Hi, the education ministry is putting out a tender for small four-wheel robot cars for secondary-school technology rooms, and I want us in it. Reckon on 1,000 cars a year. Pupils build the car from a kit with hand tools and no soldering, then program it over USB and drive it by radio. Inspectors will measure a sample against the tender sheet, and schools must be able to swap broken parts for years.

Built up, it has to fit a storage tray 220 mm long, 170 mm wide and 125 mm high inside, and weigh no more than 650 g with batteries. It carries 0.5 kg on top. With that load it should do at least 0.3 m/s on a floor and up a 1-in-12 ramp, and turn round inside a 300 mm circle. Leave 15 mm clear underneath for mats and cables. It needs 2 hours of lesson driving on a charge. It's indoor use on dry floors, but pupils will drive it into skirting boards flat out. The teacher needs one switch that cuts the drive, and batteries must change without taking the car apart.

It has to take what schools already own: an HC-SR04 range sensor looking forward (two 16 mm cans at 26 mm centres), six 5 mm LEDs as front and rear lamps, and an Arduino Mega on top. Drive units and wheels must swap with our other kits: 5.4 mm shaft with two flats 3.7 mm apart, and two M3 fixing holes 17.5 mm apart, 20 mm from the shaft. We're a small school-kit workshop, and the toolroom can't take on a moulding tool that serves this car alone.

**Design reasoning**

**What the load asks of each wheel**

I allow 550 g for the car with cells and 20 g for the loose parts of its kit. With 0.5 kg on top that is 1.07 kg, or 10.5 N, about 2.6 N a wheel. On the 1-in-12 ramp the slope takes 0.87 N and rolling, at 5 %, another 0.5 N. Shared by four wheels of 33.5 mm radius, that is 0.012 N m each.

Turning decides more. A car-type steering with 30 degrees of lock on a 113 mm wheelbase has a radius of 113/tan 30° = 196 mm, a circle of 392 mm before the body's width is added. That fails the 300 mm circle. So the wheels are fixed and the two sides run at different speeds.

The price is scrub. With friction of 0.7, each wheel needs up to 0.7 × 2.6 × 56.5/60.5 = 1.7 N, or 0.057 N m. That is an upper bound, since a tyre that also pushes scrubs sideways with less. If only two wheels were driven, each would have to push with 3.4 N, but its tyre grips with only 0.7 × 2.6 = 1.8 N. All four wheels are driven.

**Four drive units under one floor**

A motor in line with its axle would need 18.8 mm of gearbox and 27.8 mm of motor with tags, or 93 mm for a pair. Only 96 mm lies between the tyres, which leaves nothing for brackets and leads. The motors therefore lie along the car, with a crown gear turning the drive through 90 degrees. Gearboxes point to the ends and the cans face each other. At 113 mm wheelbase the tags end 5 mm apart, which is the room for the leads.

Hanging the units below the floor keeps the cabin free for cells and electronics. The lowest points are the brackets, 13.5 mm below the axles. With 67 mm tyres they clear the floor by 20 mm.

**Motor, gears and bearings**

Each size 130 motor runs at 9,600 rpm on 6 V. Stages of 32/10, 36/12, 30/18 and 36/12 give 48:1, so 200 rpm and 0.70 m/s without load. The unit gives 0.025 N m continuously and 0.08 N m stalled. The ramp takes half the continuous figure. A turn on the spot can take about twice it, so such turns last a few seconds at a time.

At stall the last mesh carries 80 N mm / 9 mm = 8.9 N. On a 2.5 mm face of module 0.5, with a form factor of 0.3, that is 24 MPa; damp nylon yields at about 40. The pinion, idler and output shaft are acetal; the crown and third gears are PA6, so every mesh pairs the two.

The output shaft runs in plain bores of the ABS case. The wheel's load acts 16.4 mm beyond the start of the flats. With the load on the roof a rear wheel carries up to 3.4 N. With 2.4 N of side scrub the moment there is 136 N mm on a section modulus of 10 mm³, about 13 MPa of acetal's 60; fatigue there and in the teeth is still to be worked out. Case, gears, rims and TPE tyres are injection moulded in tools shared with our other kits.

**A body without its own mould**

A moulded shell is ruled out by the toolroom limit. A folded aluminium tray would put bare metal 6 mm under the circuit board and close to the aerial. I choose six flat plates of 2.5 mm acrylic, laser-cut, which a school can replace one at a time.

An M3 thread can't be cut into a 2.5 mm edge. Instead, 10 mm tabs locate each plate, and an M3 x 10 screw runs along a slot into a trapped nut. At 0.05 N m the screw pulls 0.05/(0.2 × 0.003) = 83 N. The nut bears on 5.75 mm² of acrylic, so 14.5 MPa. That torque is a limit for the building sheet, and needs a driver that slips at it.

The roof spans 126 mm between windshield and rear wall. Five newtons in its middle give 158 N mm on 96 mm³, or 1.6 MPa, and a sag of about 0.6 mm. Both sides stay open, so hands reach the cells and motor plugs.

Foam takes the knocks. A block of closed-cell foam, 18 mm thick in front and 11 mm behind, is glued to each end of the floor, with a foot under it. At 0.6 m/s the laden car brings 0.19 J. It has to stop within 7 mm, before the switch behind meets the wall. That takes 0.19/0.007 = 27 N on average, and wheels that still drive push with up to 0.7 × 10.5 = 7 N more. Together that is 34 N, or 0.15 MPa on the floor's edge of 92 x 2.5 mm. Such foam gives only about 0.1 MPa at half thickness: a taller backing or firmer grade has to be worked out before release. The front block's top lies 5.5 mm below the sensor's cans and ends 11 mm ahead of them, so a beam that spreads by 15 degrees, or 3 mm there, passes over it.

**Cells, board and wiring**

Two protected 18650 cells of 2.6 Ah hold 19.2 Wh. At an average of 8 W that is 2.4 hours. Their holder is screwed to the floor between the rear brackets, which keeps the weight low.

One T-shaped board sits on three 6 mm stand-offs. Its 46 mm stem passes a 50 mm arch in the windshield. It is to carry an ESP32-C3 with radio and USB, one bridge for each side and a resettable fuse for each motor. Software holds the motors to 6 V. The battery has a two-way plug and the switch a three-way one with its middle empty, so the two can't be exchanged. Supply leads run under the floor through two clips; motor leads rise through slots between the cans.

**Building and mending it**

The workshop ships closed gear motors and ready-soldered leads. Pupils hook two brackets through the floor for each motor, offer it up between them and fit two M3 x 30 screws with self-locking nuts. Windows in the floor let a spanner reach the upper nuts. Holder and board follow, then grille, rear wall and switch, hood with windshield, roof, bumpers, wheels and cells. The switch's plug goes in first, through the wall's opening and down through the floor. The tools are two cross-head drivers, one of which slips at 0.05 N m for the plates' screws, a hex key and a 5.5 mm spanner. A failed gear motor comes out once its plug, wheel and two screws are off.

**Check against the brief**

The load cord, the Mega's spacers and the sensor and lamp leads lie loose in the kit's box and aren't drawn in the model that follows.

- Volume, 1,000 a year: not shown; the plates need no tooling, and the moulds are shared, but the hours for 14,000 cut pieces and 4,000 gear motors must be added up.
- Tray: met as drawn without a Mega, with 3 mm for the foam's tolerance. 217 mm long over the bumpers, 146 mm over the tyres, 111 mm over the roof screws. A Mega on tall spacers would stand over 125 mm, so 3 mm nylon spacers come with the kit, with M3 x 10 nylon screws and nuts. With a USB socket about 11 mm high the top is then at 108.5 + 3 + 1.6 + 11 = 124 mm; that height is to be measured and, if over, the spacers lowered.
- Mass: met by estimate, 570 g: 550 g for the car with bumpers and switch, and 20 g for cord, spacers and leads; to be weighed with them.
- 0.5 kg on top: met for strength: 1.6 MPa, even tripled at a slot, stays under the 10 or so that acrylic bears for long in tension. The load moves the centre of mass up and back, and I estimate that the nose lifts at 0.46 g. The motors can exceed that, so software ramps the speed over 0.5 s, or 0.14 g. The load has to sit near the middle of the roof; above the rear wall it could still lift the nose. A 2.5 mm elastic cord from the kit, threaded through the front and middle pairs of the roof's slots, ties it down there. A Mega's screws fill the same slots; with one fitted, the cord goes round the roof through the open sides.
- 0.3 m/s laden: met by calculation, 0.60 m/s on the ramp. Losses in gears and cells will take some of that: I expect 0.4 to 0.5 m/s on a real floor and less on the ramp; to be measured.
- 300 mm circle: 274 mm by calculation on an estimated pivot, so not shown yet. The tyres sweep 227 mm, or about 254 mm if the load shifts the pivot 17 mm rearward. The front bumper's corners are then 94 + 18 + 17 = 129 mm ahead of the pivot and 46 mm to the side, and sweep 274 mm. The circle is to be checked on a floor; if too wide, the load must move forward. Continuous spinning is outside the motors' rating, so software must limit it.
- 15 mm clearance: met, 20 mm.
- Two hours: met by calculation with new cells, 2.4 hours, but 1.9 once they age to 80 %, so they must be replaced before that; to be tested in a lesson.
- Skirting boards: to be tested. Acrylic is brittle, and only 1.85 mm of it lies ahead of the grille's slots in floor and hood. Once the range sensor is fitted, its cans stand about 7 mm ahead of the plates and would take the first knock. Broken acrylic cuts. The foam bumpers therefore stand 11 mm beyond the cans in front and over 7 mm beyond the switch behind, and leave sensor, lamps and switch uncovered. Only the tab and screw joints keep the open-sided body from leaning; their hold against the load's push, 0.09 J/7 mm = 13 N, needs a sum. Whether the foam, once changed, is thick and firm enough is to be tested flat out, with and without the load; the tray has 3 mm left.
- One switch: met by its rating and place. It cuts the supply to the drives. In the floor beside the cells, a finger would reach it over the rear left tyre, so it sits in the rear wall, 11 mm inward of that tyre, and is pressed from behind. Its body ends 5 mm short of the cell holder, and its tags pass beside it. With all motors stalled on full cells I estimate 5.9 A until the fuses trip. A 6 A switch would have no margin; this one is rated 10 A at 12 V DC. Breaking the stall current is still to be tested.
- Battery change: met, through the open sides, 5 mm above the tyres.
- Hand tools, no soldering: met, with the kit's push-on leads for sensor and lamps.
- USB and radio: specified for the board but not in the model yet; to be tested.
- Sensor, lamps and Mega: met for fitting. There are 16.5 mm openings at 26 mm, two lamp holes in front and four behind, and six slots in the roof. Without ready-made leads pupils would have to solder, so crimped push-on leads for the sensor and all six lamps come with the kit.
- Interchange: met for the fixing holes, 17.5 mm apart and 20 mm from the shaft; draft thins the shaft from 5.4 x 3.7 to 5.24 x 3.54 mm at its tips, so its fit in other wheels has to be proved.
- Parts for years: met for the plates, which can be recut from their outlines; motors and electronics depend on supply, so a stock of spares must be secured.

design.py (build123d, millimetres) builds the pieces and their assembly, and ends with product, the parts list, where each made piece names the folder of its shop programs. Its other words: bodies: what moves as one, the first standing still; joins: how the copies of a body hold; joints: a tree, each at 0 in the pose drawn; holds_by: the pair that keeps a setting, or hand, or load; stops: copies that meet at the end of a range; couples: gears, screws, belts and cables; rolls: how it runs on the floor; cables: drawn only; order: each copy with the way it comes from, and how far; show: about six seconds of the product at work; along: threaded on before the wire is fixed; carries: the load of its use; yearly: how many are made in a year; spec: the ratings, loads, sizes and flows of such a product; drives: what moves each axis; tools: tool points with their payload. Part 1 of 2:

FILE: design.py
"""Four-wheel robot car: a laser-cut acrylic body on four 48:1 gear motors. The nose points to -y, the car's left side to +x."""

import math

from build123d import *


# ---------------------------------------------------------------- layout
TYRE_D, TYRE_W = 67, 25
TRACK, WHEELBASE = 121, 113
BODY_W, BODY_L, SHEET = 92, 188, 2.5
HOOD_H, CABIN_H = 27.5, 58.5  # free heights above the base
SCREEN_Y = -36.5  # front face of the windshield
LEDGE = 2  # by which the flat plates overhang the upright ones
CORNER_R = 0.8

# ---------------------------------------------------------------- tab and T-slot joints
TAB_W, TAB_X, TAB_PLAY = 10, 31, 0.3
SCREW_X, SCREW_HOLE = 40.5, 3.2
NUT_AF, NUT_H, LOCK_NUT_H = 5.5, 2.4, 4  # ISO 4032 and ISO 10511 M3
T_SLOT_L, NUT_SEAT, NUT_PLAY = 8.5, 2.3, 0.3  # screws tightened to 0.05 N m: 15 MPa on the acrylic under the nut

# ---------------------------------------------------------------- grille
SENSOR_D, SENSOR_PITCH, SENSOR_Z = 16.5, 26, 16  # HC-SR04 range sensor
SENSOR_FIX_D, SENSOR_FIX = 2.4, (42.4, 17.5)
CRYSTAL_CUT, CRYSTAL_Z = (10.4, 3.6), 23
HEADER_CUT, HEADER_Z = (10, 3), 8
BAR_W, BAR_PITCH, BAR_Z, BAR_WEB = 3, 4.95, (3, 25.5), 1.4
BARS = 12
LAMP_D, HEADLAMP = 5, (37, 14.5)  # 5 mm LEDs

# ---------------------------------------------------------------- windshield, rear wall and roof
PILLAR_W, WINDOW_R = 4.6, 3
FRONT_WINDOW, FRONT_WINDOW_Z = (32, 22), 45
REAR_WINDOW, REAR_WINDOW_Z = (30.5, 14.5), 48
TAIL_LAMP_Z = (34.5, 44)
TAIL_HOLES_Z = (11, 31)  # for the builder's fittings
TAIL_SLOT, TAIL_SLOT_Z = (6, 3), 21  # lets their leads in, on the left
SWITCH_CUT, SWITCH_AT = (19.2, 13), (26, 15)  # rocker switch; it lies lower than the cells' way out
ARCH, ARCH_R = (50, 25), 8
LEG_X, LEG_H = 42, 24
LEG_TAB_X = 33.5
MEGA_HOLES = [(2.54, 13.97), (50.8, 15.24), (7.62, 66.04), (35.56, 66.04), (2.54, 96.52), (50.8, 90.17)]  # Arduino Mega
MEGA_CORNER, ROOF_SLOT_L = (-30.5, -15.7), 5

# ---------------------------------------------------------------- base and brackets
DRIVER_PITCH, DRIVER_Y = 37, (5.5, 52.5)  # two squares of holes for driver modules; the front two holes carry the control board
LEAD_SLOT, LEAD_SLOT_X, CUT_R = (5, 44), 27, 1.5  # a motor plug passes through
ENCODER_SLOT, ENCODER_NOTCH, ENCODER_X = (5.5, 23), (9, 6), 15
NOSE_HOLE_X = 7.5
FRONT_BUMPER, REAR_BUMPER = 18, 11  # thickness of the foam ahead of the base's edge; the range sensor's cans take up 7 in front
BUMPER_Z, BUMPER_FOOT = (-7, 5), (50, 6.5)  # heights from the base's underside; the foot is glued there, between the upright plates' tabs
PLUG_CUT = (26, 12)  # lets the battery's and the switch's plug reach the board
SUPPLY_CUT, SUPPLY_CUT_Y = (12, 11), 80.5  # the holder's and the switch's leads go down here, plug first
SENSOR_CUT, SENSOR_CUT_Y = (12, 8), -83  # a plug reaches the range sensor's pins from below
SPANNER_CUT = (7, 10)  # room to turn or hold each upper motor nut
STEM_W, STEM_END, FIX_SLOT = 12, 13.5, 4  # the slots let the motor be set against the base
HEAD_W, HEAD_H, BRACKET_R = 16, 5.5, 2

# ---------------------------------------------------------------- gear case: x from the axle to the motor, z along the axle, outward
MOTOR_X = 33.2  # middle of the gear case, from the middle of the car
CASE_NOSE, CASE_END, CASE_H, CASE_T = 11.5, 26, 23.1, 18.8
CASE_R, CASE_EDGE, CASE_WALL, CASE_DRAFT, PIN_DRAFT = 4, 0.8, 1.3, 1.5, 0.6
NECK_D, NECK_T, NECK_END = 22.5, 17.4, 37
LUG, LUG_T, LUG_HOLE = (5, 5), 2.6, 2
HOOK_X, HOOK, HOOK_H = 30, (4.5, 5), 1.8
HOOK_LIP, HOOK_WINDOW, SHUT_OFF = 0.5, 1.2, 4  # the lip reaches over the strap; a blade of the core forms it through a window
FIX_X, FIX_PITCH, FIX_D, FIX_BOSS = 20, 17.5, 3.2, 2.7  # TT gear motor fixing
CASE_SCREW_AT, CASE_SCREW_D, CASE_PILOT, CASE_SCREW_BOSS = 8.3, 2.3, 1.65, 1.95
PEG_AT, PEG_D, PEG_H = (23.7, 8.3), 1.9, 2.5
BEARING_OD, COLLAR_H = 8, 0.8
PIN_D, PIN_L, PIN_FOOT, PIN_BOSS, PIN_CAP = 2, 18, -8, 5, 3.8
THRUST_PAD, THRUST_PAD_R = (2.4, 1.2), 7.4  # backs the crown gear under its mesh, so that it can't tip away
PIN_PLAY, PIN_END_PLAY, JOURNAL_PLAY = 0.12, 0.5, 0.15  # greased; the pin is shut in between the two halves
RUN = 0.2  # play of parts that only slip together
FLOAT = 0.1  # end play between the wheels of the train
STRAP_W, STRAP_T, STRAP_END, STRAP_BEND, STRAP_RING = 8, 0.8, 27.5, 1.2, 14
STRAP_PAD, STRAP_EYE = (11.5, 12), (6, 6)
STRAP_PULL = 0.2  # by which each arm is stretched on its hook: about 8 N

# ---------------------------------------------------------------- gear train: 32/10 x 36/12 x 30/18 x 36/12 = 48
MODULE, PRESSURE_ANGLE, BACKLASH = 0.5, 20, 0.06  # each flank is one arc, and the crown's teeth are straight wedges
MOTOR_PINION, CROWN, PINION, WHEEL, IDLER_PINION, THIRD_WHEEL = 10, 32, 12, 36, 18, 30
SHIFT, MOTOR_SHIFT, MOTOR_TIP_D = 0.3, 0.4, 6.2
PIN_X = MODULE * (PINION + WHEEL) / 2 - 0.1  # set close, since the teeth push their bearings' play apart
CROWN_Z = (-4.6, -3.3, -2.2, 1.5)  # back, roots, tips, end of its pinion; it lies on its seat, where the teeth push it: contact ratio 1.3
CROWN_R, CROWN_TOOTH = (7.6, 8.8), (0.9, 0.34)  # ring of teeth; a tooth's width at root and tip
CROWN_HUB = 4.4  # carries the third gear
IDLER_Z = (-1.7, 0.8, 5)  # wheel, pinion, end
THIRD_Z = (3.4, 4.9, 8)  # wheel, pinion, end
OUTPUT_Z = (5.1, 5.3, 7.8, 8)  # collar, wheel, collar, end
SHAFT_D, SHAFT_FLATS, SHAFT_L, FLAT_L, SHAFT_CORE = 5.4, 3.7, 37, 7.6, 1.8  # TT wheel shaft
JOURNAL_D, NECK_JOURNAL_D, THRUST_D = 5.7, 5.46, 7.4  # the journals taper to the ends by their draft
PINION_L, PINION_AT = 5, 4
PINION_PRESS, LEAD_IN = 0.02, 0.3

# ---------------------------------------------------------------- size 130 motor: z along its shaft, from its front face
MOTOR_FACE = 26.2
CAN_D, CAN_FLATS, CAN_L, CAN_WALL, CAP_L = 20, 15, 20, 0.5, 5
FRONT_BOSS, REAR_BOSS = (6, 1.6), (10, 2)
ROTOR_SHAFT_D, ROTOR_SHAFT_L = 2, 9.5
KNURL_D, KNURL_L, KNURL_RIDGES = 2.2, 3, 8  # bites into the pinion
ARMATURE_D, ARMATURE_L, ARMATURE_Z = 12.8, 9, -9.5
TAG, TAG_AT = (0.4, 2.4, 2.8), (7.6, 4.5)
PLUS_MARK, PLUS_MARK_AT = (1.6, 0.3), (7.6, 0)  # a dot by the tag whose plus turns the shaft anticlockwise, seen from its end

# ---------------------------------------------------------------- wheel: z along the axle, outward
RIM_W, LIP_D, LIP_T, SEAT_D, BARREL_ID = 24, 51.5, 2.2, 48.4, 44.8
STEP_D, STEP_DEPTH = 47.4, 1
SPOKES, SPOKE_TIP, VALLEY_R, VALLEY_FILLET = 5, 5, 10.4, 3
STAR_Z, RIM_WALL, RIM_DRAFT = (2.5, 9.8, 11.2), 1.5, 1.5  # back; face at the tips; face at the hub
DISH_D, DISH_Z, CAP_D, CAP_Z = 16, 4.5, 9, 8
DIMPLE_D, DIMPLE_R = 1.4, 16
HUB_D, HUB_CORE, HUB_PLAY = 8.4, 3.2, 0.1
CRUSH_R, CRUSH, CRUSH_PITCH = 0.3, 0.1, 2.4  # ribs in the hub's bore, and how far the shaft flattens each
TYRE_STRETCH = 1.2  # by which the beads are smaller than their seat
RIB, RIB_H = (9.2, 1.3), 10
SHOULDER_R, SHOULDER_SWEEP, TYRE_WALL, BEAD_T = 4, 120, 2.2, 2.2
TREAD_PITCHES, TREAD_DEPTH = 24, 0.7
CHEVRON, CHEVRON_L, CHEVRON_SWEEP = (0.8, 6), 5.6, 3
SHOULDER_CELL, SHOULDER_CELL_L, SHOULDER_CELL_FOOT = (7.3, 11.4), 5.4, 28
SPOKE_TURN = {"front": 19, "rear": 8}

# ---------------------------------------------------------------- supply and control board
CELL_D, CELL_L, CELL_PITCH, BAY_D = 18.6, 69, 20, 18.9  # 18650 with its protection circuit
HOLDER, HOLDER_Y, HOLDER_WALL, HOLDER_FLOOR = (77, 41, 20), 34.5, 1.5, 2.5  # its builder screws it to the cabin floor, between the rear brackets
HOLDER_SEAT = 1.9  # top of its sunk screws
HOLDER_LIP, CONTACT, CONTACT_T, SPRING_D, RIVET = 16, 9, 0.5, 7, (2.4, 1.1)  # the rivets end inside the wall
BUTTON = (5.6, 0.6)  # rivet head on each contact: it meets the cell's plus, or seats a spring
SWITCH_BODY, SWITCH_BEZEL, SWITCH_TAG, SWITCH_TAG_X = (19, 12.8, 14), (21, 15, 1.5), (0.8, 4.8, 7), 3.5
ROCKER, ROCKER_PIVOT, ROCKER_TILT = (15, 10, 3.5), 0.3, 12
BOARD_HEAD, BOARD_STEM = (74, 26), (46, 36)  # a T: its head lies open in the cabin, and its stem passes the arch
BOARD_T, BOARD_Y, BOARD_R = 1.6, -32, 2  # its origin is where head and stem meet
POST_AF, POST_H, POST_STUD, POST_TAP = 5, 6, 6, 4.2  # M3 stand-offs
MOTOR_SOCKET, MOTOR_SOCKET_AT, MOTOR_SOCKET_PITCH = (5.9, 4.5, 6), (26.5, 7.6), 7  # JST PH, a pair on each side
POWER_SOCKET, POWER_SOCKET_X, SOCKET_ROW_Y = (7.9, 8.5, 10.9), -7, 21  # JST VH, two ways, for the battery
SWITCH_SOCKET, SWITCH_SOCKET_X = (11.8, *POWER_SOCKET[1:]), 5  # JST VH, three ways without the middle post, so that the two plugs can't change places
MOTOR_PLUG_H, POWER_PLUG_H, SOCKET_WALL, SOCKET_FLOOR, PLUG_GRIP = 8, 16.5, 0.5, 1.5, 0.04
PH_PITCH, VH_PITCH, VH_HOLE, PIN_ROW = 2, 3.96, 1.7, 0.55  # the pins lie off the middle of a JST header
LEAD_D, SUPPLY_D = 1.2, 1.6  # 26 and 22 AWG
CLIP, CLIP_WALL, CLIP_ROOM, CLIP_Y = (12, 10), 1.2, (7.6, 2.4), (12, 62)  # hold the supply leads up against the base

# ---------------------------------------------------------------- worked out
AXLE_Z = TYRE_D / 2
BASE_Z = AXLE_Z + CASE_H / 2
DECK_Z = BASE_Z + SHEET
BOARD_Z = DECK_Z + POST_H
SWITCH_PITCH = 2 * VH_PITCH
END_Y = BODY_L / 2 - LEDGE - SHEET / 2  # middle of grille and rear wall
SCREEN_MID = SCREEN_Y + SHEET / 2
BRACKET_Y = WHEELBASE / 2 - FIX_X
INNER_BRACKET_X = MOTOR_X - (CASE_T + SHEET) / 2
STRAP_BACK = MOTOR_FACE + CAN_L + CAP_L
FLOOR_Z = CASE_T / 2 - CASE_WALL
PIN_ROOM = PIN_FOOT + PIN_L + PIN_END_PLAY
SHOULDER_Z = SHAFT_L / 2 - FLAT_L
HUB_END = MOTOR_X + SHOULDER_Z - TRACK / 2
CELL_Z = HOLDER_FLOOR + CELL_D / 2
CONTACT_X = HOLDER[0] / 2 - HOLDER_WALL
SPRING_L = 2 * (CONTACT_X - CONTACT_T) - BUTTON[1] - CELL_L
SIDES = (-1, 1)
BOARD_HOLES = [*((s * DRIVER_PITCH / 2, DRIVER_Y[0] - DRIVER_PITCH / 2 - BOARD_Y) for s in SIDES), (NOSE_HOLE_X, -WHEELBASE / 2 - BOARD_Y)]
ON_FLOOR = (Align.CENTER, Align.CENTER, Align.MIN)
HANGING = (Align.CENTER, Align.CENTER, Align.MAX)


def pair(x, y=0):
    """Two places, left and right of the middle."""
    return [(s * x, y) for s in SIDES]


# ================================================================ body plates
def tabs(y):
    with BuildSketch(mode=Mode.PRIVATE) as sketch:
        with Locations(pair(TAB_X, y)):
            Rectangle(TAB_W, 2 * SHEET)
    return sketch.sketch


def t_slots(edge, way):
    """Two screw slots with nut pockets, from the edge at that y into the plate."""
    with BuildSketch(mode=Mode.PRIVATE) as sketch:
        with Locations(pair(SCREW_X, edge)):
            Rectangle(SCREW_HOLE, 2 * T_SLOT_L)
            with Locations((0, way * (NUT_SEAT + (NUT_H + NUT_PLAY) / 2))):
                Rectangle(NUT_AF + NUT_PLAY, NUT_H + NUT_PLAY)
    return sketch.sketch


def mortises(*rows):
    """Slots for a plate's two tabs and holes for its two screws, at each y."""
    with BuildSketch(mode=Mode.PRIVATE) as sketch:
        for y in rows:
            with Locations(pair(TAB_X, y)):
                Rectangle(TAB_W + TAB_PLAY, SHEET + TAB_PLAY)
            with Locations(pair(SCREW_X, y)):
                Circle(SCREW_HOLE / 2)
    return sketch.sketch


def wall_blank(height):
    """An upright plate with tabs and T-slots along its lower and upper edge."""
    with BuildSketch(mode=Mode.PRIVATE) as sketch:
        Rectangle(BODY_W, height, align=(Align.CENTER, Align.MIN))
        for edge, way in ((0, 1), (height, -1)):
            add(tabs(edge))
            add(t_slots(edge, way), mode=Mode.SUBTRACT)
    return sketch.sketch


def make_base():
    with BuildPart() as base:
        with BuildSketch():
            RectangleRounded(BODY_W, BODY_L, CORNER_R)
            add(mortises(-END_Y, END_Y), mode=Mode.SUBTRACT)
            with Locations(pair(LEG_TAB_X, SCREEN_MID)):
                Rectangle(TAB_W + TAB_PLAY, SHEET + TAB_PLAY, mode=Mode.SUBTRACT)
            with GridLocations(2 * INNER_BRACKET_X, 2 * BRACKET_Y, 2, 2):
                Rectangle(SHEET + TAB_PLAY, STEM_W + TAB_PLAY, mode=Mode.SUBTRACT)
            with GridLocations(2 * INNER_BRACKET_X - SPANNER_CUT[0], 2 * BRACKET_Y, 2, 2):
                RectangleRounded(*SPANNER_CUT, SHEET / 2, mode=Mode.SUBTRACT)
            with GridLocations(BODY_W, 2 * BRACKET_Y, 2, 2):  # outer brackets
                Rectangle(BODY_W - 2 * MOTOR_X - CASE_T + TAB_PLAY, STEM_W + TAB_PLAY, mode=Mode.SUBTRACT)
            with Locations(pair(LEAD_SLOT_X)):
                RectangleRounded(*LEAD_SLOT, CUT_R, mode=Mode.SUBTRACT)
            with Locations([(0, y) for y in DRIVER_Y]), GridLocations(DRIVER_PITCH, DRIVER_PITCH, 2, 2):
                Circle(SCREW_HOLE / 2, mode=Mode.SUBTRACT)
            with Locations(pair(ENCODER_X, -WHEELBASE / 2)):  # room for encoder discs on the front shafts
                Rectangle(*ENCODER_SLOT, mode=Mode.SUBTRACT)
                Rectangle(*ENCODER_NOTCH, mode=Mode.SUBTRACT)
            with Locations(pair(NOSE_HOLE_X, -WHEELBASE / 2)):
                Circle(SCREW_HOLE / 2, mode=Mode.SUBTRACT)
            with Locations(pair(CELL_PITCH / 2, HOLDER_Y)):
                Circle(SCREW_HOLE / 2, mode=Mode.SUBTRACT)
            for size, y in ((SENSOR_CUT, SENSOR_CUT_Y), (PLUG_CUT, BOARD_Y + SOCKET_ROW_Y), (SUPPLY_CUT, SUPPLY_CUT_Y)):
                with Locations((0, y)):
                    RectangleRounded(*size, CUT_R, mode=Mode.SUBTRACT)
        extrude(amount=SHEET)
    return base.part


def make_grille():
    with BuildSketch() as openings:
        with Locations((0, SENSOR_Z)):
            with Locations(pair(SENSOR_PITCH / 2)):
                Circle(SENSOR_D / 2)
            with GridLocations(*SENSOR_FIX, 2, 2):
                Circle(SENSOR_FIX_D / 2)
        for size, z in ((CRYSTAL_CUT, CRYSTAL_Z), (HEADER_CUT, HEADER_Z)):
            with Locations((0, z)):
                Rectangle(*size)
    with BuildSketch() as bars:  # upright slots, broken off a web short of the sensor's openings
        with Locations((0, sum(BAR_Z) / 2)), GridLocations(BAR_PITCH, 0, BARS, 1):
            SlotOverall(BAR_Z[1] - BAR_Z[0], BAR_W, rotation=90)
        for face in openings.faces():
            add(Face(face.outer_wire().offset_2d(BAR_WEB)), mode=Mode.SUBTRACT)
    with BuildPart() as grille:
        with BuildSketch():
            add(wall_blank(HOOD_H))
            add(openings.sketch, mode=Mode.SUBTRACT)
            add([face for face in bars.faces() if face.area > BAR_W], mode=Mode.SUBTRACT)
            with Locations(pair(*HEADLAMP)):
                Circle(LAMP_D / 2, mode=Mode.SUBTRACT)
        extrude(amount=SHEET)
    return grille.part


def make_hood():
    with BuildPart() as hood:
        with BuildSketch() as outline:
            with Locations((0, SCREEN_Y)):
                Rectangle(BODY_W, BODY_L / 2 + SCREEN_Y, align=(Align.CENTER, Align.MAX))
            fillet(outline.vertices().group_by(Axis.Y)[0], CORNER_R)
            add(tabs(SCREEN_Y))
            add(t_slots(SCREEN_Y, -1), mode=Mode.SUBTRACT)
            add(mortises(-END_Y), mode=Mode.SUBTRACT)
        extrude(amount=SHEET)
    return hood.part


def make_windshield():
    with BuildPart() as windshield:
        with BuildSketch():
            with Locations((0, CABIN_H)):
                Rectangle(BODY_W, CABIN_H - LEG_H, align=(Align.CENTER, Align.MAX))
            Rectangle(2 * LEG_X, LEG_H, align=(Align.CENTER, Align.MIN))  # the legs pass between the front brackets
            RectangleRounded(ARCH[0], 2 * ARCH[1], ARCH_R, mode=Mode.SUBTRACT)
            with Locations(pair(LEG_TAB_X)):
                Rectangle(TAB_W, 2 * SHEET)
            add(tabs(CABIN_H))
            add(t_slots(CABIN_H, -1), mode=Mode.SUBTRACT)
            add(mortises(HOOD_H + SHEET / 2), mode=Mode.SUBTRACT)
            with Locations(pair((PILLAR_W + FRONT_WINDOW[0]) / 2, FRONT_WINDOW_Z)):
                RectangleRounded(*FRONT_WINDOW, WINDOW_R, mode=Mode.SUBTRACT)
        extrude(amount=SHEET)
    return windshield.part


def make_rear_wall():
    with BuildPart() as wall:
        with BuildSketch():
            add(wall_blank(CABIN_H))
            with Locations(pair((PILLAR_W + REAR_WINDOW[0]) / 2, REAR_WINDOW_Z)):
                RectangleRounded(*REAR_WINDOW, WINDOW_R, mode=Mode.SUBTRACT)
            with Locations([place for z in TAIL_LAMP_Z for place in pair(SCREW_X, z)]):
                Circle(LAMP_D / 2, mode=Mode.SUBTRACT)
            with Locations([(0, z) for z in TAIL_HOLES_Z]):
                Circle(SCREW_HOLE / 2, mode=Mode.SUBTRACT)
            with Locations((SCREW_X, TAIL_SLOT_Z)):
                SlotOverall(*TAIL_SLOT, rotation=90, mode=Mode.SUBTRACT)
            with Locations(SWITCH_AT):
                Rectangle(*SWITCH_CUT, mode=Mode.SUBTRACT)
        extrude(amount=SHEET)
    return wall.part


def make_roof():
    with BuildPart() as roof:
        with BuildSketch():
            with Locations((0, BODY_L / 2)):
                RectangleRounded(BODY_W, BODY_L / 2 - SCREEN_Y + LEDGE, CORNER_R, align=(Align.CENTER, Align.MAX))
            add(mortises(SCREEN_MID, END_Y), mode=Mode.SUBTRACT)
            with Locations(MEGA_CORNER), Locations(MEGA_HOLES):
                SlotOverall(ROOF_SLOT_L, SCREW_HOLE, rotation=90, mode=Mode.SUBTRACT)
        extrude(amount=SHEET)
    return roof.part


def make_bumper(thickness):
    """A foam block ahead of the base's edge, with a foot under the base. Its origin is on the lower edge, and y points outward."""
    low, high = BUMPER_Z
    with BuildPart() as bumper:
        with Locations((0, 0, low)):
            Box(BODY_W, thickness, high - low, align=(Align.CENTER, Align.MIN, Align.MIN))
            Box(*BUMPER_FOOT, -low, align=(Align.CENTER, Align.MAX, Align.MIN))
    return bumper.part


def make_motor_bracket():
    """A T whose head lies on the base; its origin is level with the axle."""
    with BuildPart() as bracket:
        with BuildSketch() as outline:
            with Locations((0, DECK_Z - AXLE_Z)):
                Rectangle(HEAD_W, HEAD_H, align=(Align.CENTER, Align.MIN))
                Rectangle(STEM_W, DECK_Z - AXLE_Z + STEM_END, align=(Align.CENTER, Align.MAX))
            levels = outline.vertices().group_by(Axis.Y)
            fillet(levels[0] + levels[-1], BRACKET_R)
            with GridLocations(0, FIX_PITCH, 1, 2):
                SlotOverall(FIX_SLOT, SCREW_HOLE, rotation=90, mode=Mode.SUBTRACT)
        extrude(amount=SHEET)
    return bracket.part


# ================================================================ gear case
def flatted(diameter, flats):
    """A circle with two flats, which face y."""
    with BuildSketch(mode=Mode.PRIVATE) as sketch:
        Circle(diameter / 2)
        Rectangle(2 * diameter, flats, mode=Mode.INTERSECT)
    return sketch.sketch


def along_motor(section, start, end, height):
    """The upper half of a section round the motor's axis, from start to end, with draft on both ends."""
    with BuildPart(mode=Mode.PRIVATE) as bar:
        with BuildSketch(Plane.YZ.offset(start)):
            add(section)
        extrude(amount=end - start)
        with BuildSketch():
            with Locations((start, 0)):
                Rectangle(end - start, 2 * CASE_H, align=(Align.MIN, Align.CENTER))
        extrude(amount=height, taper=1, mode=Mode.INTERSECT)
    return bar.part


def cored_hole(diameter, depth):
    """The room of a core pin, from z = 0 up: that diameter at its tip, and wider at its root by the draft."""
    with BuildPart(mode=Mode.PRIVATE) as pin:
        Cone(diameter / 2 + depth * math.tan(math.radians(PIN_DRAFT)), diameter / 2, depth, align=ON_FLOOR)
    return pin.part


def journal(z):
    """The diameter of the output shaft's long journal at that z."""
    return SHAFT_D + (JOURNAL_D - SHAFT_D) * (z + SHOULDER_Z) / (OUTPUT_Z[0] + SHOULDER_Z)


def hook_blade():
    """The room of the core's blade that rises through the neck's wall and forms the underside of the hook's lip."""
    with BuildPart(mode=Mode.PRIVATE) as blade:
        with BuildSketch(Plane.XY.offset(NECK_T / 2 + STRAP_T + FLOAT)):
            with Locations((HOOK_X, 0)):
                Rectangle(HOOK_WINDOW, HOOK[1] + RUN, align=(Align.MAX, Align.CENTER))
        extrude(amount=-2 * CASE_WALL, taper=-SHUT_OFF)
    return blade.part


def case_half():
    """What both halves share. The joint face is z = 0."""
    with BuildPart(mode=Mode.PRIVATE) as half:
        with BuildSketch() as outline:
            with Locations((-CASE_NOSE, 0)):
                Rectangle(CASE_NOSE + CASE_END, CASE_H, align=(Align.MIN, Align.CENTER))
            fillet(outline.vertices().group_by(Axis.X)[0], CASE_R)
        extrude(amount=CASE_T / 2, taper=CASE_DRAFT)
        fillet(half.edges().group_by(Axis.Z)[-1].sort_by(Axis.X)[:-1], CASE_EDGE)
        add(along_motor(flatted(NECK_D, NECK_T), CASE_END - CASE_WALL, NECK_END, CASE_T / 2))
        with BuildSketch():  # nose lug
            with Locations((-CASE_NOSE, 0)):
                RectangleRounded(2 * LUG[0], LUG[1], CASE_EDGE)
            with Locations((-CASE_NOSE - LUG[0] / 2, 0)):
                Circle(LUG_HOLE / 2, mode=Mode.SUBTRACT)
        extrude(amount=LUG_T / 2)
        with BuildSketch(Plane.XZ):  # hook for the strap, with a ramp and a lip
            with Locations((HOOK_X, NECK_T / 2)):
                Polygon((-HOOK_LIP, 0), (HOOK[0], 0), (HOOK[0] / 2, HOOK_H), (-HOOK_LIP, HOOK_H), align=None)
        extrude(amount=HOOK[1] / 2, both=True)
        add(hook_blade(), mode=Mode.SUBTRACT)
        with BuildSketch():  # room for the gears, less the four corner bosses
            with Locations((CASE_WALL - CASE_NOSE, 0)):
                Rectangle(CASE_NOSE + CASE_END - 2 * CASE_WALL, CASE_H - 2 * CASE_WALL, align=(Align.MIN, Align.CENTER))
            for x, y, radius in ((-CASE_SCREW_AT, CASE_SCREW_AT, CASE_SCREW_BOSS), (FIX_X, FIX_PITCH / 2, FIX_BOSS)):
                reach = CASE_NOSE / 2
                with Locations([(x + math.copysign(reach, x), s * (y + reach)) for s in SIDES]):
                    RectangleRounded(2 * (reach + radius), 2 * (reach + radius), radius, mode=Mode.SUBTRACT)
        extrude(amount=FLOOR_Z, taper=1, mode=Mode.SUBTRACT)
        fillet(half.faces().filter_by(Axis.Z).filter_by_position(Axis.Z, FLOOR_Z - FLOAT, FLOOR_Z + FLOAT).sort_by(SortBy.AREA)[-1].edges(), CASE_WALL / 4)
        add(along_motor(flatted(CAN_D + FLOAT, CAN_FLATS + FLOAT), MOTOR_FACE - 0.13, NECK_END + 1, CASE_T / 2), mode=Mode.SUBTRACT)
        with Locations((CASE_END, 0, 0)):  # seat of the motor's front boss
            Cylinder((FRONT_BOSS[0] + FLOAT) / 2, 4 * CASE_WALL, rotation=(0, 90, 0), mode=Mode.SUBTRACT)
        with Locations((FIX_X, 0)), GridLocations(0, FIX_PITCH, 1, 2):
            add(cored_hole(FIX_D, CASE_T / 2), mode=Mode.SUBTRACT)
    return half.part


def make_outer_case():
    with BuildPart() as case:
        add(case_half())
        with Locations((0, 0, CASE_T / 2)):
            Cylinder(BEARING_OD / 2, COLLAR_H, align=ON_FLOOR)
            with Locations((PIN_X, 0)):
                Cylinder(PIN_CAP / 2, PIN_ROOM + 1 - CASE_T / 2, align=ON_FLOOR)
        Cylinder((NECK_JOURNAL_D + JOURNAL_PLAY) / 2, CASE_T, align=ON_FLOOR, mode=Mode.SUBTRACT)
        with Locations((PIN_X, 0)):
            Cylinder((PIN_D + PIN_PLAY) / 2, PIN_ROOM, align=ON_FLOOR, mode=Mode.SUBTRACT)
        with Locations([(-CASE_SCREW_AT, s * CASE_SCREW_AT) for s in SIDES]):
            add(cored_hole(CASE_PILOT, FLOOR_Z), mode=Mode.SUBTRACT)
        with Locations([(PEG_AT[0], s * PEG_AT[1]) for s in SIDES]):
            add(cored_hole(PEG_D, FLOOR_Z - CASE_WALL), mode=Mode.SUBTRACT)
    return case.part


def make_inner_case():
    crown_seat, idler_seat = -CROWN_Z[0], FLOAT - IDLER_Z[0]
    with BuildPart() as case:
        add(case_half())
        with BuildSketch(Plane.XY.offset(FLOOR_Z)):  # shaft bearing, whose far side rises to carry the idler
            Circle(BEARING_OD / 2 + FLOAT)
        extrude(amount=idler_seat - FLOOR_Z, taper=1)
        with BuildSketch(Plane.XY.offset(crown_seat + RUN)):
            with Locations((PIN_X / 2, 0)):
                Rectangle(PIN_X - 3, PIN_X)
        extrude(amount=-crown_seat, taper=-1, mode=Mode.SUBTRACT)
        with BuildSketch(Plane.XY.offset(FLOOR_Z)):
            with Locations((PIN_X, 0)):
                Circle(PIN_BOSS / 2)
            with Locations((PIN_X + THRUST_PAD_R, 0)):
                SlotOverall(*THRUST_PAD)
        extrude(amount=crown_seat - FLOOR_Z, taper=1)
        add(cored_hole(journal(-CASE_T / 2) + JOURNAL_PLAY, CASE_T / 2), mode=Mode.SUBTRACT)
        with Locations((PIN_X, 0)):
            Cylinder((PIN_D + PIN_PLAY) / 2, -PIN_FOOT, align=ON_FLOOR, mode=Mode.SUBTRACT)
        with Locations([(-CASE_SCREW_AT, s * CASE_SCREW_AT) for s in SIDES]):
            add(cored_hole(CASE_SCREW_D, CASE_T / 2), mode=Mode.SUBTRACT)
        with Locations([(PEG_AT[0], s * PEG_AT[1]) for s in SIDES]):
            Cylinder(PEG_D / 2, PEG_H, align=HANGING)
            with Locations((0, 0, CASE_T / 2)):  # cored from outside
                add(cored_hole(PEG_D, FLOOR_Z - CASE_WALL), rotation=(180, 0, 0), mode=Mode.SUBTRACT)
        chamfer(case.edges().group_by(Axis.Z)[0], LEAD_IN)
    return case.part


def make_motor_strap():
    """A springy U whose two eyes are stretched over the lips of the case's hooks; its ring lies round the motor's rear boss."""
    with BuildPart() as strap:
        with BuildSketch(Plane.XZ):
            with Locations((STRAP_END, 0)):
                RectangleRounded(2 * (STRAP_BACK + STRAP_T - STRAP_END), NECK_T + 2 * STRAP_T, STRAP_BEND + STRAP_T)
                RectangleRounded(2 * (STRAP_BACK - STRAP_END), NECK_T, STRAP_BEND, mode=Mode.SUBTRACT)
                Rectangle(NECK_END, 2 * NECK_T, align=(Align.MAX, Align.CENTER), mode=Mode.SUBTRACT)
        extrude(amount=STRAP_W / 2, both=True)
        for side in SIDES:
            with BuildSketch(Plane.XY.offset(side * NECK_T / 2)):
                with Locations((STRAP_END, 0)):
                    RectangleRounded(*STRAP_PAD, STRAP_BEND, align=(Align.MIN, Align.CENTER))
            extrude(amount=side * STRAP_T)
        with Locations((HOOK_X + STRAP_PULL + STRAP_EYE[0] / 2, 0, 0)):
            Box(*STRAP_EYE, 2 * NECK_T, mode=Mode.SUBTRACT)
        for diameter, mode in ((STRAP_RING, Mode.ADD), (REAR_BOSS[0] + RUN, Mode.SUBTRACT)):
            with BuildSketch(Plane.YZ.offset(STRAP_BACK)):
                Circle(diameter / 2)
            extrude(amount=STRAP_T, mode=mode)
    return strap.part


# ================================================================ gears
def teeth(count, shift=0.0, gap_first=False, tip_d=None):
    """An involute gear's outline, with a tooth (or a gap) on +x."""
    alpha, pitch = math.radians(PRESSURE_ANGLE), MODULE * count / 2
    base, root = pitch * math.cos(alpha), pitch - MODULE * (1.25 - shift)
    tip = tip_d / 2 if tip_d else pitch + MODULE * (1 + shift)
    thickness = MODULE * (math.pi / 2 + 2 * shift * math.tan(alpha)) - BACKLASH

    def flank(r, middle, side):
        roll = math.acos(min(1, base / r))
        angle = middle + side * (thickness / (2 * pitch) + math.tan(alpha) - alpha - math.tan(roll) + roll)
        return r * math.cos(angle), r * math.sin(angle)

    step, knee = 2 * math.pi / count, (root + tip) / 2
    with BuildSketch(mode=Mode.PRIVATE) as sketch:
        with BuildLine():
            for k in range(count):
                middle = (k + gap_first / 2) * step
                for side in SIDES:
                    ThreePointArc(*(flank(r, middle, side) for r in (root, knee, tip)))
                Line(flank(tip, middle, -1), flank(tip, middle, 1))
                Line(flank(root, middle, 1), flank(root, middle + step, -1))
        make_face()
    return sketch.sketch


def make_motor_pinion():
    with BuildPart() as pinion:
        with BuildSketch():
            add(teeth(MOTOR_PINION, MOTOR_SHIFT, tip_d=MOTOR_TIP_D))
            Circle((ROTOR_SHAFT_D - PINION_PRESS) / 2, mode=Mode.SUBTRACT)
        extrude(amount=PINION_L)
        chamfer(pinion.edges().filter_by(GeomType.CIRCLE).filter_by(lambda e: e.is_closed), LEAD_IN)
    return pinion.part


def make_crown_gear():
    back, roots, tips, end = CROWN_Z
    with BuildPart() as tooth:
        with BuildSketch(Plane.YZ.offset(CROWN_R[0])):
            Polygon((-CROWN_TOOTH[0] / 2, roots), (CROWN_TOOTH[0] / 2, roots), (CROWN_TOOTH[1] / 2, tips), (-CROWN_TOOTH[1] / 2, tips), align=None)
        extrude(amount=CROWN_R[1] - CROWN_R[0] - FLOAT)
    with BuildPart() as gear:
        with Locations((0, 0, back)):
            Cylinder(CROWN_R[1], roots - back, align=ON_FLOOR)
        with PolarLocations(0, CROWN):
            add(tooth.part)
        with BuildSketch(Plane.XY.offset(roots)):
            add(teeth(PINION, SHIFT, gap_first=True))
        extrude(amount=end - roots)
        with Locations((0, 0, end)):
            Cylinder(CROWN_HUB / 2, THIRD_Z[0] - RUN - end, align=ON_FLOOR)
        Hole((PIN_D + PIN_PLAY) / 2)
    return gear.part


def make_idler_gear():
    """Runs free on the output shaft."""
    start, step, end = IDLER_Z
    with BuildPart() as gear:
        with BuildSketch(Plane.XY.offset(start)):
            add(teeth(WHEEL, -SHIFT))
        extrude(amount=step - start)
        with BuildSketch(Plane.XY.offset(step)):
            add(teeth(IDLER_PINION, gap_first=True))
        extrude(amount=end - step)
        with Locations((0, 0, start)):
            Cone(*((journal(z) + JOURNAL_PLAY) / 2 for z in (start, end)), end - start, align=ON_FLOOR, mode=Mode.SUBTRACT)
    return gear.part


def make_third_gear():
    start, step, end = THIRD_Z
    with BuildPart() as gear:
        with BuildSketch(Plane.XY.offset(start)):
            add(teeth(THIRD_WHEEL))
        extrude(amount=step - start)
        with BuildSketch(Plane.XY.offset(step)):
            add(teeth(PINION, SHIFT, gap_first=True))
        extrude(amount=end - step)
        Hole((PIN_D + PIN_PLAY) / 2)
    return gear.part


def make_output_shaft():
    """The last wheel of the train, in one piece with the double-ended shaft."""
    collar, start, end, thrust = OUTPUT_Z
    with BuildPart() as shaft:
        with BuildSketch(Plane.XZ):
            Polygon((0, -SHOULDER_Z), (SHAFT_D / 2, -SHOULDER_Z), (JOURNAL_D / 2, collar), (THRUST_D / 2, collar), (THRUST_D / 2, thrust),
                    (NECK_JOURNAL_D / 2, thrust), (SHAFT_D / 2, SHOULDER_Z), (0, SHOULDER_Z), align=None)
        revolve(axis=Axis.Z)
        for side in SIDES:
            with BuildSketch(Plane.XY.offset(side * SHOULDER_Z)):
                add(flatted(SHAFT_D, SHAFT_FLATS))
            extrude(amount=side * FLAT_L, taper=PIN_DRAFT)
        ends = shaft.faces().sort_by(Axis.Z)
        chamfer(ends[0].edges() + ends[-1].edges(), LEAD_IN)
        with BuildSketch(Plane.XY.offset(start)):
            add(teeth(WHEEL, -SHIFT))
        extrude(amount=end - start)
        for side in SIDES:  # cored through by two pins that meet in the middle
            with BuildSketch(Plane.XY.offset(side * SHAFT_L / 2)):
                Circle(SHAFT_CORE / 2)
            extrude(amount=-side * SHAFT_L / 2, taper=PIN_DRAFT, mode=Mode.SUBTRACT)
    return shaft.part


# ================================================================ wheel
def star(inset=0.0):
    """The five spokes, which run into the barrel."""
    tip = (BARREL_ID + SEAT_D) / 4
    points = [Vector(x, y).rotate(Axis.Z, k * 360 / SPOKES) for k in range(SPOKES)
              for x, y in ((tip, -SPOKE_TIP / 2), (tip, SPOKE_TIP / 2), (VALLEY_R * math.cos(math.pi / SPOKES), VALLEY_R * math.sin(math.pi / SPOKES)))]
    with BuildSketch(mode=Mode.PRIVATE) as sketch:
        Polygon(*points, align=None)
        fillet(sketch.vertices().sort_by_distance((0, 0, 0))[:SPOKES], VALLEY_FILLET)
        if inset:
            offset(amount=-inset)
    return sketch.sketch


def make_rim():
    back, face_tip, face_hub = STAR_Z
    edge, lip, seat, bore = RIM_W / 2, LIP_D / 2, SEAT_D / 2, BARREL_ID / 2
    lean = math.tan(math.radians(RIM_DRAFT))
    with BuildPart() as rib:
        for z, length, width in ((back, RIB[0], RIB[1]), (back - RIB_H, HUB_D / 2 + 0.6, RIB[1] - 0.3)):
            with BuildSketch(Plane.XY.offset(z)):
                Rectangle(length, width, align=(Align.MIN, Align.CENTER))
        loft()
    with BuildPart() as rim:
        with BuildSketch(Plane.XY.offset(back)):
            add(star())
        extrude(amount=face_hub - back, taper=RIM_DRAFT)
        with BuildSketch(Plane.XZ):  # dished face, with the hub cap in its well
            Polygon((0, CAP_Z), (CAP_D / 2 - 0.7, CAP_Z), (CAP_D / 2 - 0.1, CAP_Z - 0.6), (CAP_D / 2, DISH_Z), (DISH_D / 2 - 0.4, DISH_Z), (DISH_D / 2, face_hub),
                    (VALLEY_R, face_hub), (seat, face_tip), (seat, edge), (0, edge), align=None)
        revolve(axis=Axis.Z, mode=Mode.SUBTRACT)
        with BuildSketch(Plane.XY.offset(back)):  # the spokes are hollow from behind
            add(star(RIM_WALL))
            Circle(VALLEY_R + 0.2, mode=Mode.SUBTRACT)
        extrude(amount=face_tip - RIM_WALL - back, taper=RIM_DRAFT, mode=Mode.SUBTRACT)
        with BuildSketch(Plane.XZ) as barrel:
            Polygon((bore, back), (bore + lean * (edge + back), -edge), (lip, -edge), (lip, LIP_T - edge - 0.2), (seat, LIP_T - edge), (seat, edge - LIP_T), (lip, edge - LIP_T + 0.2),
                    (lip, edge), (STEP_D / 2, edge), (STEP_D / 2 - 0.2, edge - STEP_DEPTH), (bore + lean * (edge - back), edge - STEP_DEPTH), align=None)
            fillet([v for v in barrel.vertices() if v.X == lip and abs(v.Y) == edge], 0.6)
        revolve(axis=Axis.Z)
        with Locations((0, 0, HUB_END)):
            Cone(HUB_D / 2, CAP_D / 2, back - HUB_END, align=ON_FLOOR)
        with PolarLocations(0, SPOKES):
            add(rib.part)
        with BuildSketch(Plane.XY.offset(HUB_END)):  # takes the TT shaft with its two flats
            add(flatted(SHAFT_D + HUB_PLAY, SHAFT_FLATS + HUB_PLAY))
        extrude(amount=FLAT_L + 0.4, taper=PIN_DRAFT, mode=Mode.SUBTRACT)
        chamfer(rim.faces().sort_by(Axis.Z)[0].inner_wires()[0].edges(), LEAD_IN)
        with BuildSketch(Plane.XY.offset(HUB_END + LEAD_IN + HUB_PLAY)):  # crush ribs: one on each round, two on each flat
            with Locations(pair(SHAFT_D / 2 + CRUSH_R - CRUSH)):
                Circle(CRUSH_R)
            with GridLocations(CRUSH_PITCH, SHAFT_FLATS + 2 * (CRUSH_R - CRUSH), 2, 2):
                Circle(CRUSH_R)
        extrude(amount=FLAT_L + HUB_PLAY, taper=-PIN_DRAFT)
        with BuildSketch(Plane.XY.offset(HUB_END + FLAT_L)):
            Circle(HUB_CORE / 2)
        extrude(amount=CAP_Z - RIM_WALL - HUB_END - FLAT_L, taper=PIN_DRAFT, mode=Mode.SUBTRACT)
        with Locations((0, 0, face_tip + 0.3)), PolarLocations(DIMPLE_R, SPOKES):
            Cylinder(DIMPLE_D / 2, RIM_WALL, align=ON_FLOOR, mode=Mode.SUBTRACT)
    return rim.part


def tyre_section(inset):
    """The tyre's section above the rim's lips, that far under its skin: a ball-shaped crown between two round shoulders."""
    centres = TYRE_D / 2 - SHOULDER_R
    spread = math.degrees(math.asin((TYRE_W / 2 - SHOULDER_R) / centres))
    with BuildSketch(mode=Mode.PRIVATE) as sketch:
        with BuildLine():
            CenterArc((0, 0), TYRE_D / 2 - inset, -spread, 2 * spread)
            shoulders = [CenterArc(Vector(centres, 0).rotate(Axis.Z, s * spread), SHOULDER_R - inset, s * spread, s * SHOULDER_SWEEP) for s in SIDES]
            Line(*(arc.vertices().sort_by(Axis.X)[0] for arc in shoulders))
        make_face()
    return sketch.sketch


def make_tyre():
    """A hollow shell, whose beads lie between the rim's lips."""
    seat, lip, bead = (SEAT_D - TYRE_STRETCH) / 2, LIP_D / 2, RIM_W / 2 - LIP_T
    with BuildPart() as carcass:  # what lies under the tread
        with BuildSketch(Plane.XZ):
            add(tyre_section(TREAD_DEPTH))
            Rectangle(SHOULDER_CELL_FOOT, TYRE_W, align=(Align.MIN, Align.CENTER))
        revolve(axis=Axis.Z)
    with BuildPart() as cells:  # one pitch: a chevron cell and a shoulder cell on each side, the sides half a pitch apart
        for s in SIDES:
            near, far, half = s * CHEVRON[0], s * CHEVRON[1], CHEVRON_L / 2
            with BuildSketch(Plane.YZ.rotated((0, 0, s * 90 / TREAD_PITCHES))):
                Polygon((-half, near), (half, near), (half + CHEVRON_SWEEP, far), (CHEVRON_SWEEP - half, far), align=None)
            extrude(amount=TYRE_D, dir=Vector(1, 0).rotate(Axis.Z, s * 90 / TREAD_PITCHES))
            with BuildSketch(Plane.YZ.rotated((0, 0, s * 90 / TREAD_PITCHES + math.degrees(2 * CHEVRON_SWEEP / TYRE_D)))):
                with Locations((0, s * sum(SHOULDER_CELL) / 2)):
                    Rectangle(SHOULDER_CELL_L, SHOULDER_CELL[1] - SHOULDER_CELL[0])
            extrude(amount=TYRE_D)
        add(carcass.part, mode=Mode.SUBTRACT)
    with BuildPart() as tyre:
        with BuildSketch(Plane.XZ):
            add(tyre_section(0))
            Rectangle(lip, TYRE_W, align=(Align.MIN, Align.CENTER), mode=Mode.SUBTRACT)
            Polygon((seat, -bead), (SEAT_D / 2, -bead), (lip, -bead - 0.2), (lip, bead + 0.2), (SEAT_D / 2, bead), (seat, bead), align=None)
            add(tyre_section(TYRE_WALL), mode=Mode.SUBTRACT)
            Rectangle(SHOULDER_CELL_FOOT, 2 * (bead - BEAD_T), align=(Align.MIN, Align.CENTER), mode=Mode.SUBTRACT)
        revolve(axis=Axis.Z)
        with PolarLocations(0, TREAD_PITCHES):
            add(cells.part, mode=Mode.SUBTRACT)
    return tyre.part


# ================================================================ bought: motor
def make_motor_can():
    with BuildPart() as can:
        extrude(flatted(CAN_D, CAN_FLATS), amount=-CAN_L)
        fillet(can.edges().group_by(Axis.Z)[-1], CAN_WALL)
        Cylinder(FRONT_BOSS[0] / 2, FRONT_BOSS[1], align=ON_FLOOR)
        with BuildSketch(Plane.XY.offset(-CAN_WALL)):
            add(flatted(CAN_D - 2 * CAN_WALL, CAN_FLATS - 2 * CAN_WALL))
        extrude(amount=-CAN_L, mode=Mode.SUBTRACT)
        Hole(ROTOR_SHAFT_D / 2 + 0.02)
    return can.part


def make_motor_magnet():
    with BuildPart() as magnet:
        with BuildSketch(Plane.XY.offset(ARMATURE_Z)):
            Circle(CAN_D / 2 - CAN_WALL)
            Circle(ARMATURE_D / 2 + 0.4, mode=Mode.SUBTRACT)
            Rectangle(CAN_D, CAN_FLATS - 4, align=(Align.MIN, Align.CENTER), mode=Mode.INTERSECT)
        extrude(amount=ARMATURE_L / 2 + 1.5, both=True)
    return magnet.part


def make_motor_end_cap():
    with BuildPart() as cap:
        with BuildSketch(Plane.XY.offset(-CAN_L)):
            add(flatted(CAN_D, CAN_FLATS))
        extrude(amount=-CAP_L)
        with Locations((0, 0, -CAN_L - CAP_L)):
            Cylinder(REAR_BOSS[0] / 2, REAR_BOSS[1], align=HANGING)
        chamfer(cap.edges().group_by(Axis.Z)[0], 0.4)
        with Locations((*PLUS_MARK_AT, -CAN_L - CAP_L)):
            Cylinder(PLUS_MARK[0] / 2, PLUS_MARK[1], align=HANGING)
        with Locations((0, 0, -CAN_L)):
            Cylinder(REAR_BOSS[0] / 2, CAP_L - 1, align=HANGING, mode=Mode.SUBTRACT)
            Cylinder(ROTOR_SHAFT_D / 2 + 0.02, 2 * CAP_L, align=HANGING, mode=Mode.SUBTRACT)
    return cap.part


def make_motor_rotor():
    """Knurled shaft, three-pole armature with its windings, and commutator."""
    rear = -CAN_L - CAP_L
    with BuildPart() as rotor:
        with BuildSketch(Plane.XZ):
            r = ROTOR_SHAFT_D / 2
            Polygon((0, rear - REAR_BOSS[1]), (r, rear - REAR_BOSS[1]), (r, rear + 1 + FLOAT), (2 * r, rear + 1 + FLOAT), (2 * r, -CAN_WALL - FLOAT), (r, -CAN_WALL - FLOAT),
                    (r, ROTOR_SHAFT_L - 0.2), (r - 0.2, ROTOR_SHAFT_L), (0, ROTOR_SHAFT_L), align=None)
        revolve(axis=Axis.Z)
        with BuildSketch(Plane.XY.offset(PINION_AT + PINION_L / 2)):
            with PolarLocations(KNURL_D / 2 - 0.2, KNURL_RIDGES):
                RegularPolygon(0.2, 4)
        extrude(amount=KNURL_L / 2, both=True)
        with BuildSketch(Plane.XY.offset(ARMATURE_Z)):
            Circle(ARMATURE_D / 2)
            with PolarLocations(ARMATURE_D / 2, 3, start_angle=60):
                Rectangle(ARMATURE_D / 2, 1.6, mode=Mode.SUBTRACT)
        extrude(amount=ARMATURE_L / 2, both=True)
        with Locations((0, 0, ARMATURE_Z)), PolarLocations(ARMATURE_D / 4, 3):
            Box(3.4, 5, ARMATURE_L + 5)
    return rotor.part


def make_tag(size):
    """A solder tag, standing on z = 0."""
    with BuildPart() as tag:
        Box(*size, align=ON_FLOOR)
        chamfer(tag.edges().group_by(Axis.Z)[-1].filter_by(Axis.X), size[1] / 4)
    return tag.part

# ================================================================ bought: supply
def make_cell():
    with BuildPart() as cell:
        Cylinder(CELL_D / 2, CELL_L - 1.2, align=ON_FLOOR)
        chamfer(cell.edges().filter_by(GeomType.CIRCLE), 0.4)
        Cylinder(3.3, CELL_L, align=ON_FLOOR)
    return cell.part


def make_cell_holder():
    """Two troughs whose lips close over the cells."""
    with BuildPart() as holder:
        Box(*HOLDER, align=ON_FLOOR)
        chamfer(holder.edges().group_by(Axis.Z)[0].filter_by(Axis.Y), HOLDER_WALL)
        with Locations((0, 0, HOLDER_LIP)):
            Box(2 * CONTACT_X, HOLDER[1], HOLDER[2], align=ON_FLOOR, mode=Mode.SUBTRACT)
        with Locations((0, 0, CELL_Z)):
            with Locations(pair(CONTACT_X - CELL_L / 6)):  # finger room at both ends
                Box(CELL_L / 3, HOLDER[1], HOLDER[2], align=ON_FLOOR, mode=Mode.SUBTRACT)
            with Locations((CONTACT_T / 2 - CONTACT_X, 0)):
                Box(CONTACT_T, CELL_PITCH, CONTACT, mode=Mode.SUBTRACT)
            with GridLocations(0, CELL_PITCH, 1, 2):
                with Locations((0, 0, (BAY_D - CELL_D) / 2)):
                    Cylinder(BAY_D / 2, 2 * CONTACT_X, rotation=(0, 90, 0), mode=Mode.SUBTRACT)
                with Locations(pair(CONTACT_X)):
                    Cylinder(RIVET[0] / 2, 4 * HOLDER_WALL, rotation=(0, 90, 0), mode=Mode.SUBTRACT)
        with Locations((0, 0, HOLDER_SEAT)), GridLocations(0, CELL_PITCH, 1, 2):
            CounterSinkHole(SCREW_HOLE / 2, 3.35, counter_sink_angle=90)
    return holder.part


def make_holder_terminal():
    """A contact plate, with the rivet that the lead is soldered to."""
    with BuildPart() as terminal:
        Cylinder(CONTACT / 2, CONTACT_T, align=HANGING)
        Cylinder(BUTTON[0] / 2, CONTACT_T + BUTTON[1], align=HANGING)
        Cylinder(RIVET[0] / 2, RIVET[1], align=ON_FLOOR)
    return terminal.part


def make_holder_link():
    """Puts the two cells in series."""
    with BuildPart() as link:
        with BuildSketch():
            SlotCenterToCenter(CELL_PITCH, CONTACT, rotation=90)
        extrude(amount=CONTACT_T)
        with GridLocations(0, CELL_PITCH, 1, 2):
            Cylinder(BUTTON[0] / 2, CONTACT_T + BUTTON[1], align=ON_FLOOR)
            Cylinder(RIVET[0] / 2, RIVET[1], align=HANGING)
    return link.part


def make_tube(outside, inside, length):
    with BuildPart() as tube:
        Cylinder(outside / 2, length, align=ON_FLOOR)
        Hole(inside / 2)
    return tube.part


def make_switch():
    """Panel face at z = 0, body below."""
    reach = SWITCH_BODY[0] / 2
    with BuildPart() as switch:
        Box(*SWITCH_BODY, align=HANGING)
        Box(*SWITCH_BEZEL, align=ON_FLOOR)
        with BuildSketch(Plane.XZ):  # barbs
            for s in SIDES:
                Polygon((s * reach, -SHEET), (s * (reach + 0.5), -SHEET), (s * reach, -SHEET - 4), align=None)
        extrude(amount=SWITCH_BODY[1] / 4, both=True, dir=(0, 1, 0))
        with Locations((0, 0, ROCKER_PIVOT)):
            with Locations((0, 0, -ROCKER[0] / 2 * math.sin(math.radians(ROCKER_TILT)) - math.cos(math.radians(ROCKER_TILT)))):
                Box(ROCKER[0] + 1.4, ROCKER[1] + RUN, SWITCH_BODY[2], align=ON_FLOOR, mode=Mode.SUBTRACT)
            Cylinder(0.75, ROCKER[1] + 1.4, rotation=(90, 0, 0), mode=Mode.SUBTRACT)
    return switch.part


def make_switch_rocker():
    with BuildPart() as rocker:
        with Locations((0, 0, -1)):
            Box(*ROCKER[:2], ROCKER[2] + 1, align=ON_FLOOR)
        with Locations((0, 0, ROCKER[2] + 2 * ROCKER[0] - 0.6)):  # hollow for the finger
            Cylinder(2 * ROCKER[0], ROCKER[1], rotation=(90, 0, 0), mode=Mode.SUBTRACT)
        Cylinder(0.7, ROCKER[1] + 1.2, rotation=(90, 0, 0))
    return rocker.part


def make_socket(size):
    """A two-pole JST header, keyed by the slot in its front wall."""
    with BuildPart() as socket:
        Box(*size, align=ON_FLOOR)
        with Locations((0, 0, SOCKET_FLOOR)):
            Box(size[0] - 2 * SOCKET_WALL, size[1] - 2 * SOCKET_WALL, size[2], align=ON_FLOOR, mode=Mode.SUBTRACT)
            with Locations((0, size[1] / 2)):
                Box(size[0] / 3, size[1], size[2], align=ON_FLOOR, mode=Mode.SUBTRACT)
    return socket.part


def make_plug(size, height):
    with BuildPart() as plug:
        with Locations((0, 0, SOCKET_FLOOR)):
            Box(size[0] - 2 * SOCKET_WALL + PLUG_GRIP, size[1] - 2 * SOCKET_WALL + PLUG_GRIP, height - SOCKET_FLOOR, align=ON_FLOOR)
            Box(size[0] / 3 - RUN, size[1] / 2, height - SOCKET_FLOOR, align=(Align.CENTER, Align.MIN, Align.MIN))
        with Locations((0, 0, height)):
            Box(*size[:2], 1, align=HANGING)
    return plug.part


def make_lead_clip():
    """A self-adhesive pad with a springy hook, under which the leads are pushed from the side."""
    with BuildPart() as clip:
        Box(*CLIP, CLIP_WALL, align=ON_FLOOR)
        with BuildSketch(Plane.XZ):
            RectangleRounded(CLIP_ROOM[0] + 2 * CLIP_WALL, CLIP_ROOM[1] + 2 * CLIP_WALL, CLIP_WALL, align=(Align.CENTER, Align.MIN))
            with Locations((0, CLIP_WALL)):
                Rectangle(*CLIP_ROOM, align=(Align.CENTER, Align.MIN), mode=Mode.SUBTRACT)
                Rectangle(CLIP[0], CLIP_ROOM[1] / 2, align=(Align.MIN, Align.MIN), mode=Mode.SUBTRACT)
        extrude(amount=CLIP[1] / 4, both=True)
    return clip.part


def make_control_board():
    with BuildPart() as board:
        with BuildSketch() as outline:
            Rectangle(*BOARD_HEAD, align=(Align.CENTER, Align.MIN))
            Rectangle(*BOARD_STEM, align=(Align.CENTER, Align.MAX))
            fillet(outline.vertices(), BOARD_R)
            with Locations(BOARD_HOLES):
                Circle(SCREW_HOLE / 2, mode=Mode.SUBTRACT)
            for x, pitch in ((POWER_SOCKET_X, VH_PITCH), (SWITCH_SOCKET_X, SWITCH_PITCH)):
                with Locations((x, SOCKET_ROW_Y)), Locations(pair(pitch / 2, PIN_ROW)):
                    Circle(VH_HOLE / 2, mode=Mode.SUBTRACT)
        extrude(amount=BOARD_T)
    return board.part


# ================================================================ bought: fasteners
def make_pan_screw(d, length, head_d, head_h, point=0.36):
    """A pan head with a cross recess; a long point makes it a tapping screw."""
    with BuildPart() as screw:
        with BuildSketch(Plane.XZ):
            with BuildLine():
                Polyline((0.29 * head_d, head_h), (0, head_h), (0, -length), (max(d / 2 - point, 0.2), -length), (d / 2, point - length), (d / 2, 0), (head_d / 2, 0), (head_d / 2, 0.45 * head_h))
                RadiusArc((head_d / 2, 0.45 * head_h), (0.29 * head_d, head_h), -0.4 * head_d)
            make_face()
        revolve(axis=Axis.Z)
        for plane in (Plane.XZ, Plane.YZ):
            with BuildSketch(plane):
                Polygon((-d / 2, head_h), (-d / 8, 0.3 * head_h), (d / 8, 0.3 * head_h), (d / 2, head_h), align=None)
            extrude(amount=d / 8, both=True, mode=Mode.SUBTRACT)
    return screw.part


def make_countersunk_screw():
    with BuildPart() as screw:
        Cylinder(1.5, 8, align=HANGING)
        Cone(1.5, 3.35, 1.85, align=HANGING)
        with BuildSketch():
            RegularPolygon(1, 6, major_radius=False)
        extrude(amount=-1.2, mode=Mode.SUBTRACT)
    return screw.part


def make_nut():
    with BuildPart() as nut:
        with BuildSketch():
            RegularPolygon(NUT_AF / 2, 6, major_radius=False)
        extrude(amount=NUT_H)
        with BuildSketch(Plane.XZ):
            r = NUT_AF / 2
            Polygon((1.5, 0), (r - 0.05, 0), (r + 0.55, 0.35), (r + 0.55, NUT_H - 0.35), (r - 0.05, NUT_H), (1.5, NUT_H), align=None)
        revolve(axis=Axis.Z, mode=Mode.INTERSECT)
    return nut.part


def make_lock_nut():
    with BuildPart() as nut:
        add(make_nut())
        with Locations((0, 0, NUT_H)):
            Cylinder(2.6, LOCK_NUT_H - NUT_H, align=ON_FLOOR)
        fillet(nut.edges().group_by(Axis.Z)[-1], 0.4)
        Hole(1.5)
    return nut.part


def make_board_post():
    with BuildPart() as post:
        with BuildSketch():
            RegularPolygon(POST_AF / 2, 6, major_radius=False)
        extrude(amount=POST_H)
        Cylinder(1.5, POST_H + POST_STUD, align=ON_FLOOR)
        chamfer(post.edges().group_by(Axis.Z)[-1], LEAD_IN)
        Cylinder(1.5, POST_TAP, align=ON_FLOOR, mode=Mode.SUBTRACT)
    return post.part


def make_gear_pin():
    with BuildPart() as pin:
        Cylinder(PIN_D / 2, PIN_L, align=ON_FLOOR)
        chamfer(pin.edges().filter_by(GeomType.CIRCLE), 0.2)
    return pin.part


# ================================================================ places
X, Y, Z = Vector(1, 0, 0), Vector(0, 1, 0), Vector(0, 0, 1)


def frame(origin, z_dir, x_dir):
    return Plane(origin=origin, x_dir=x_dir, z_dir=z_dir).location


def upright(y):
    """An upright plate on the base, with its middle at y."""
    return frame((0, y + SHEET / 2, DECK_Z), -Y, X)
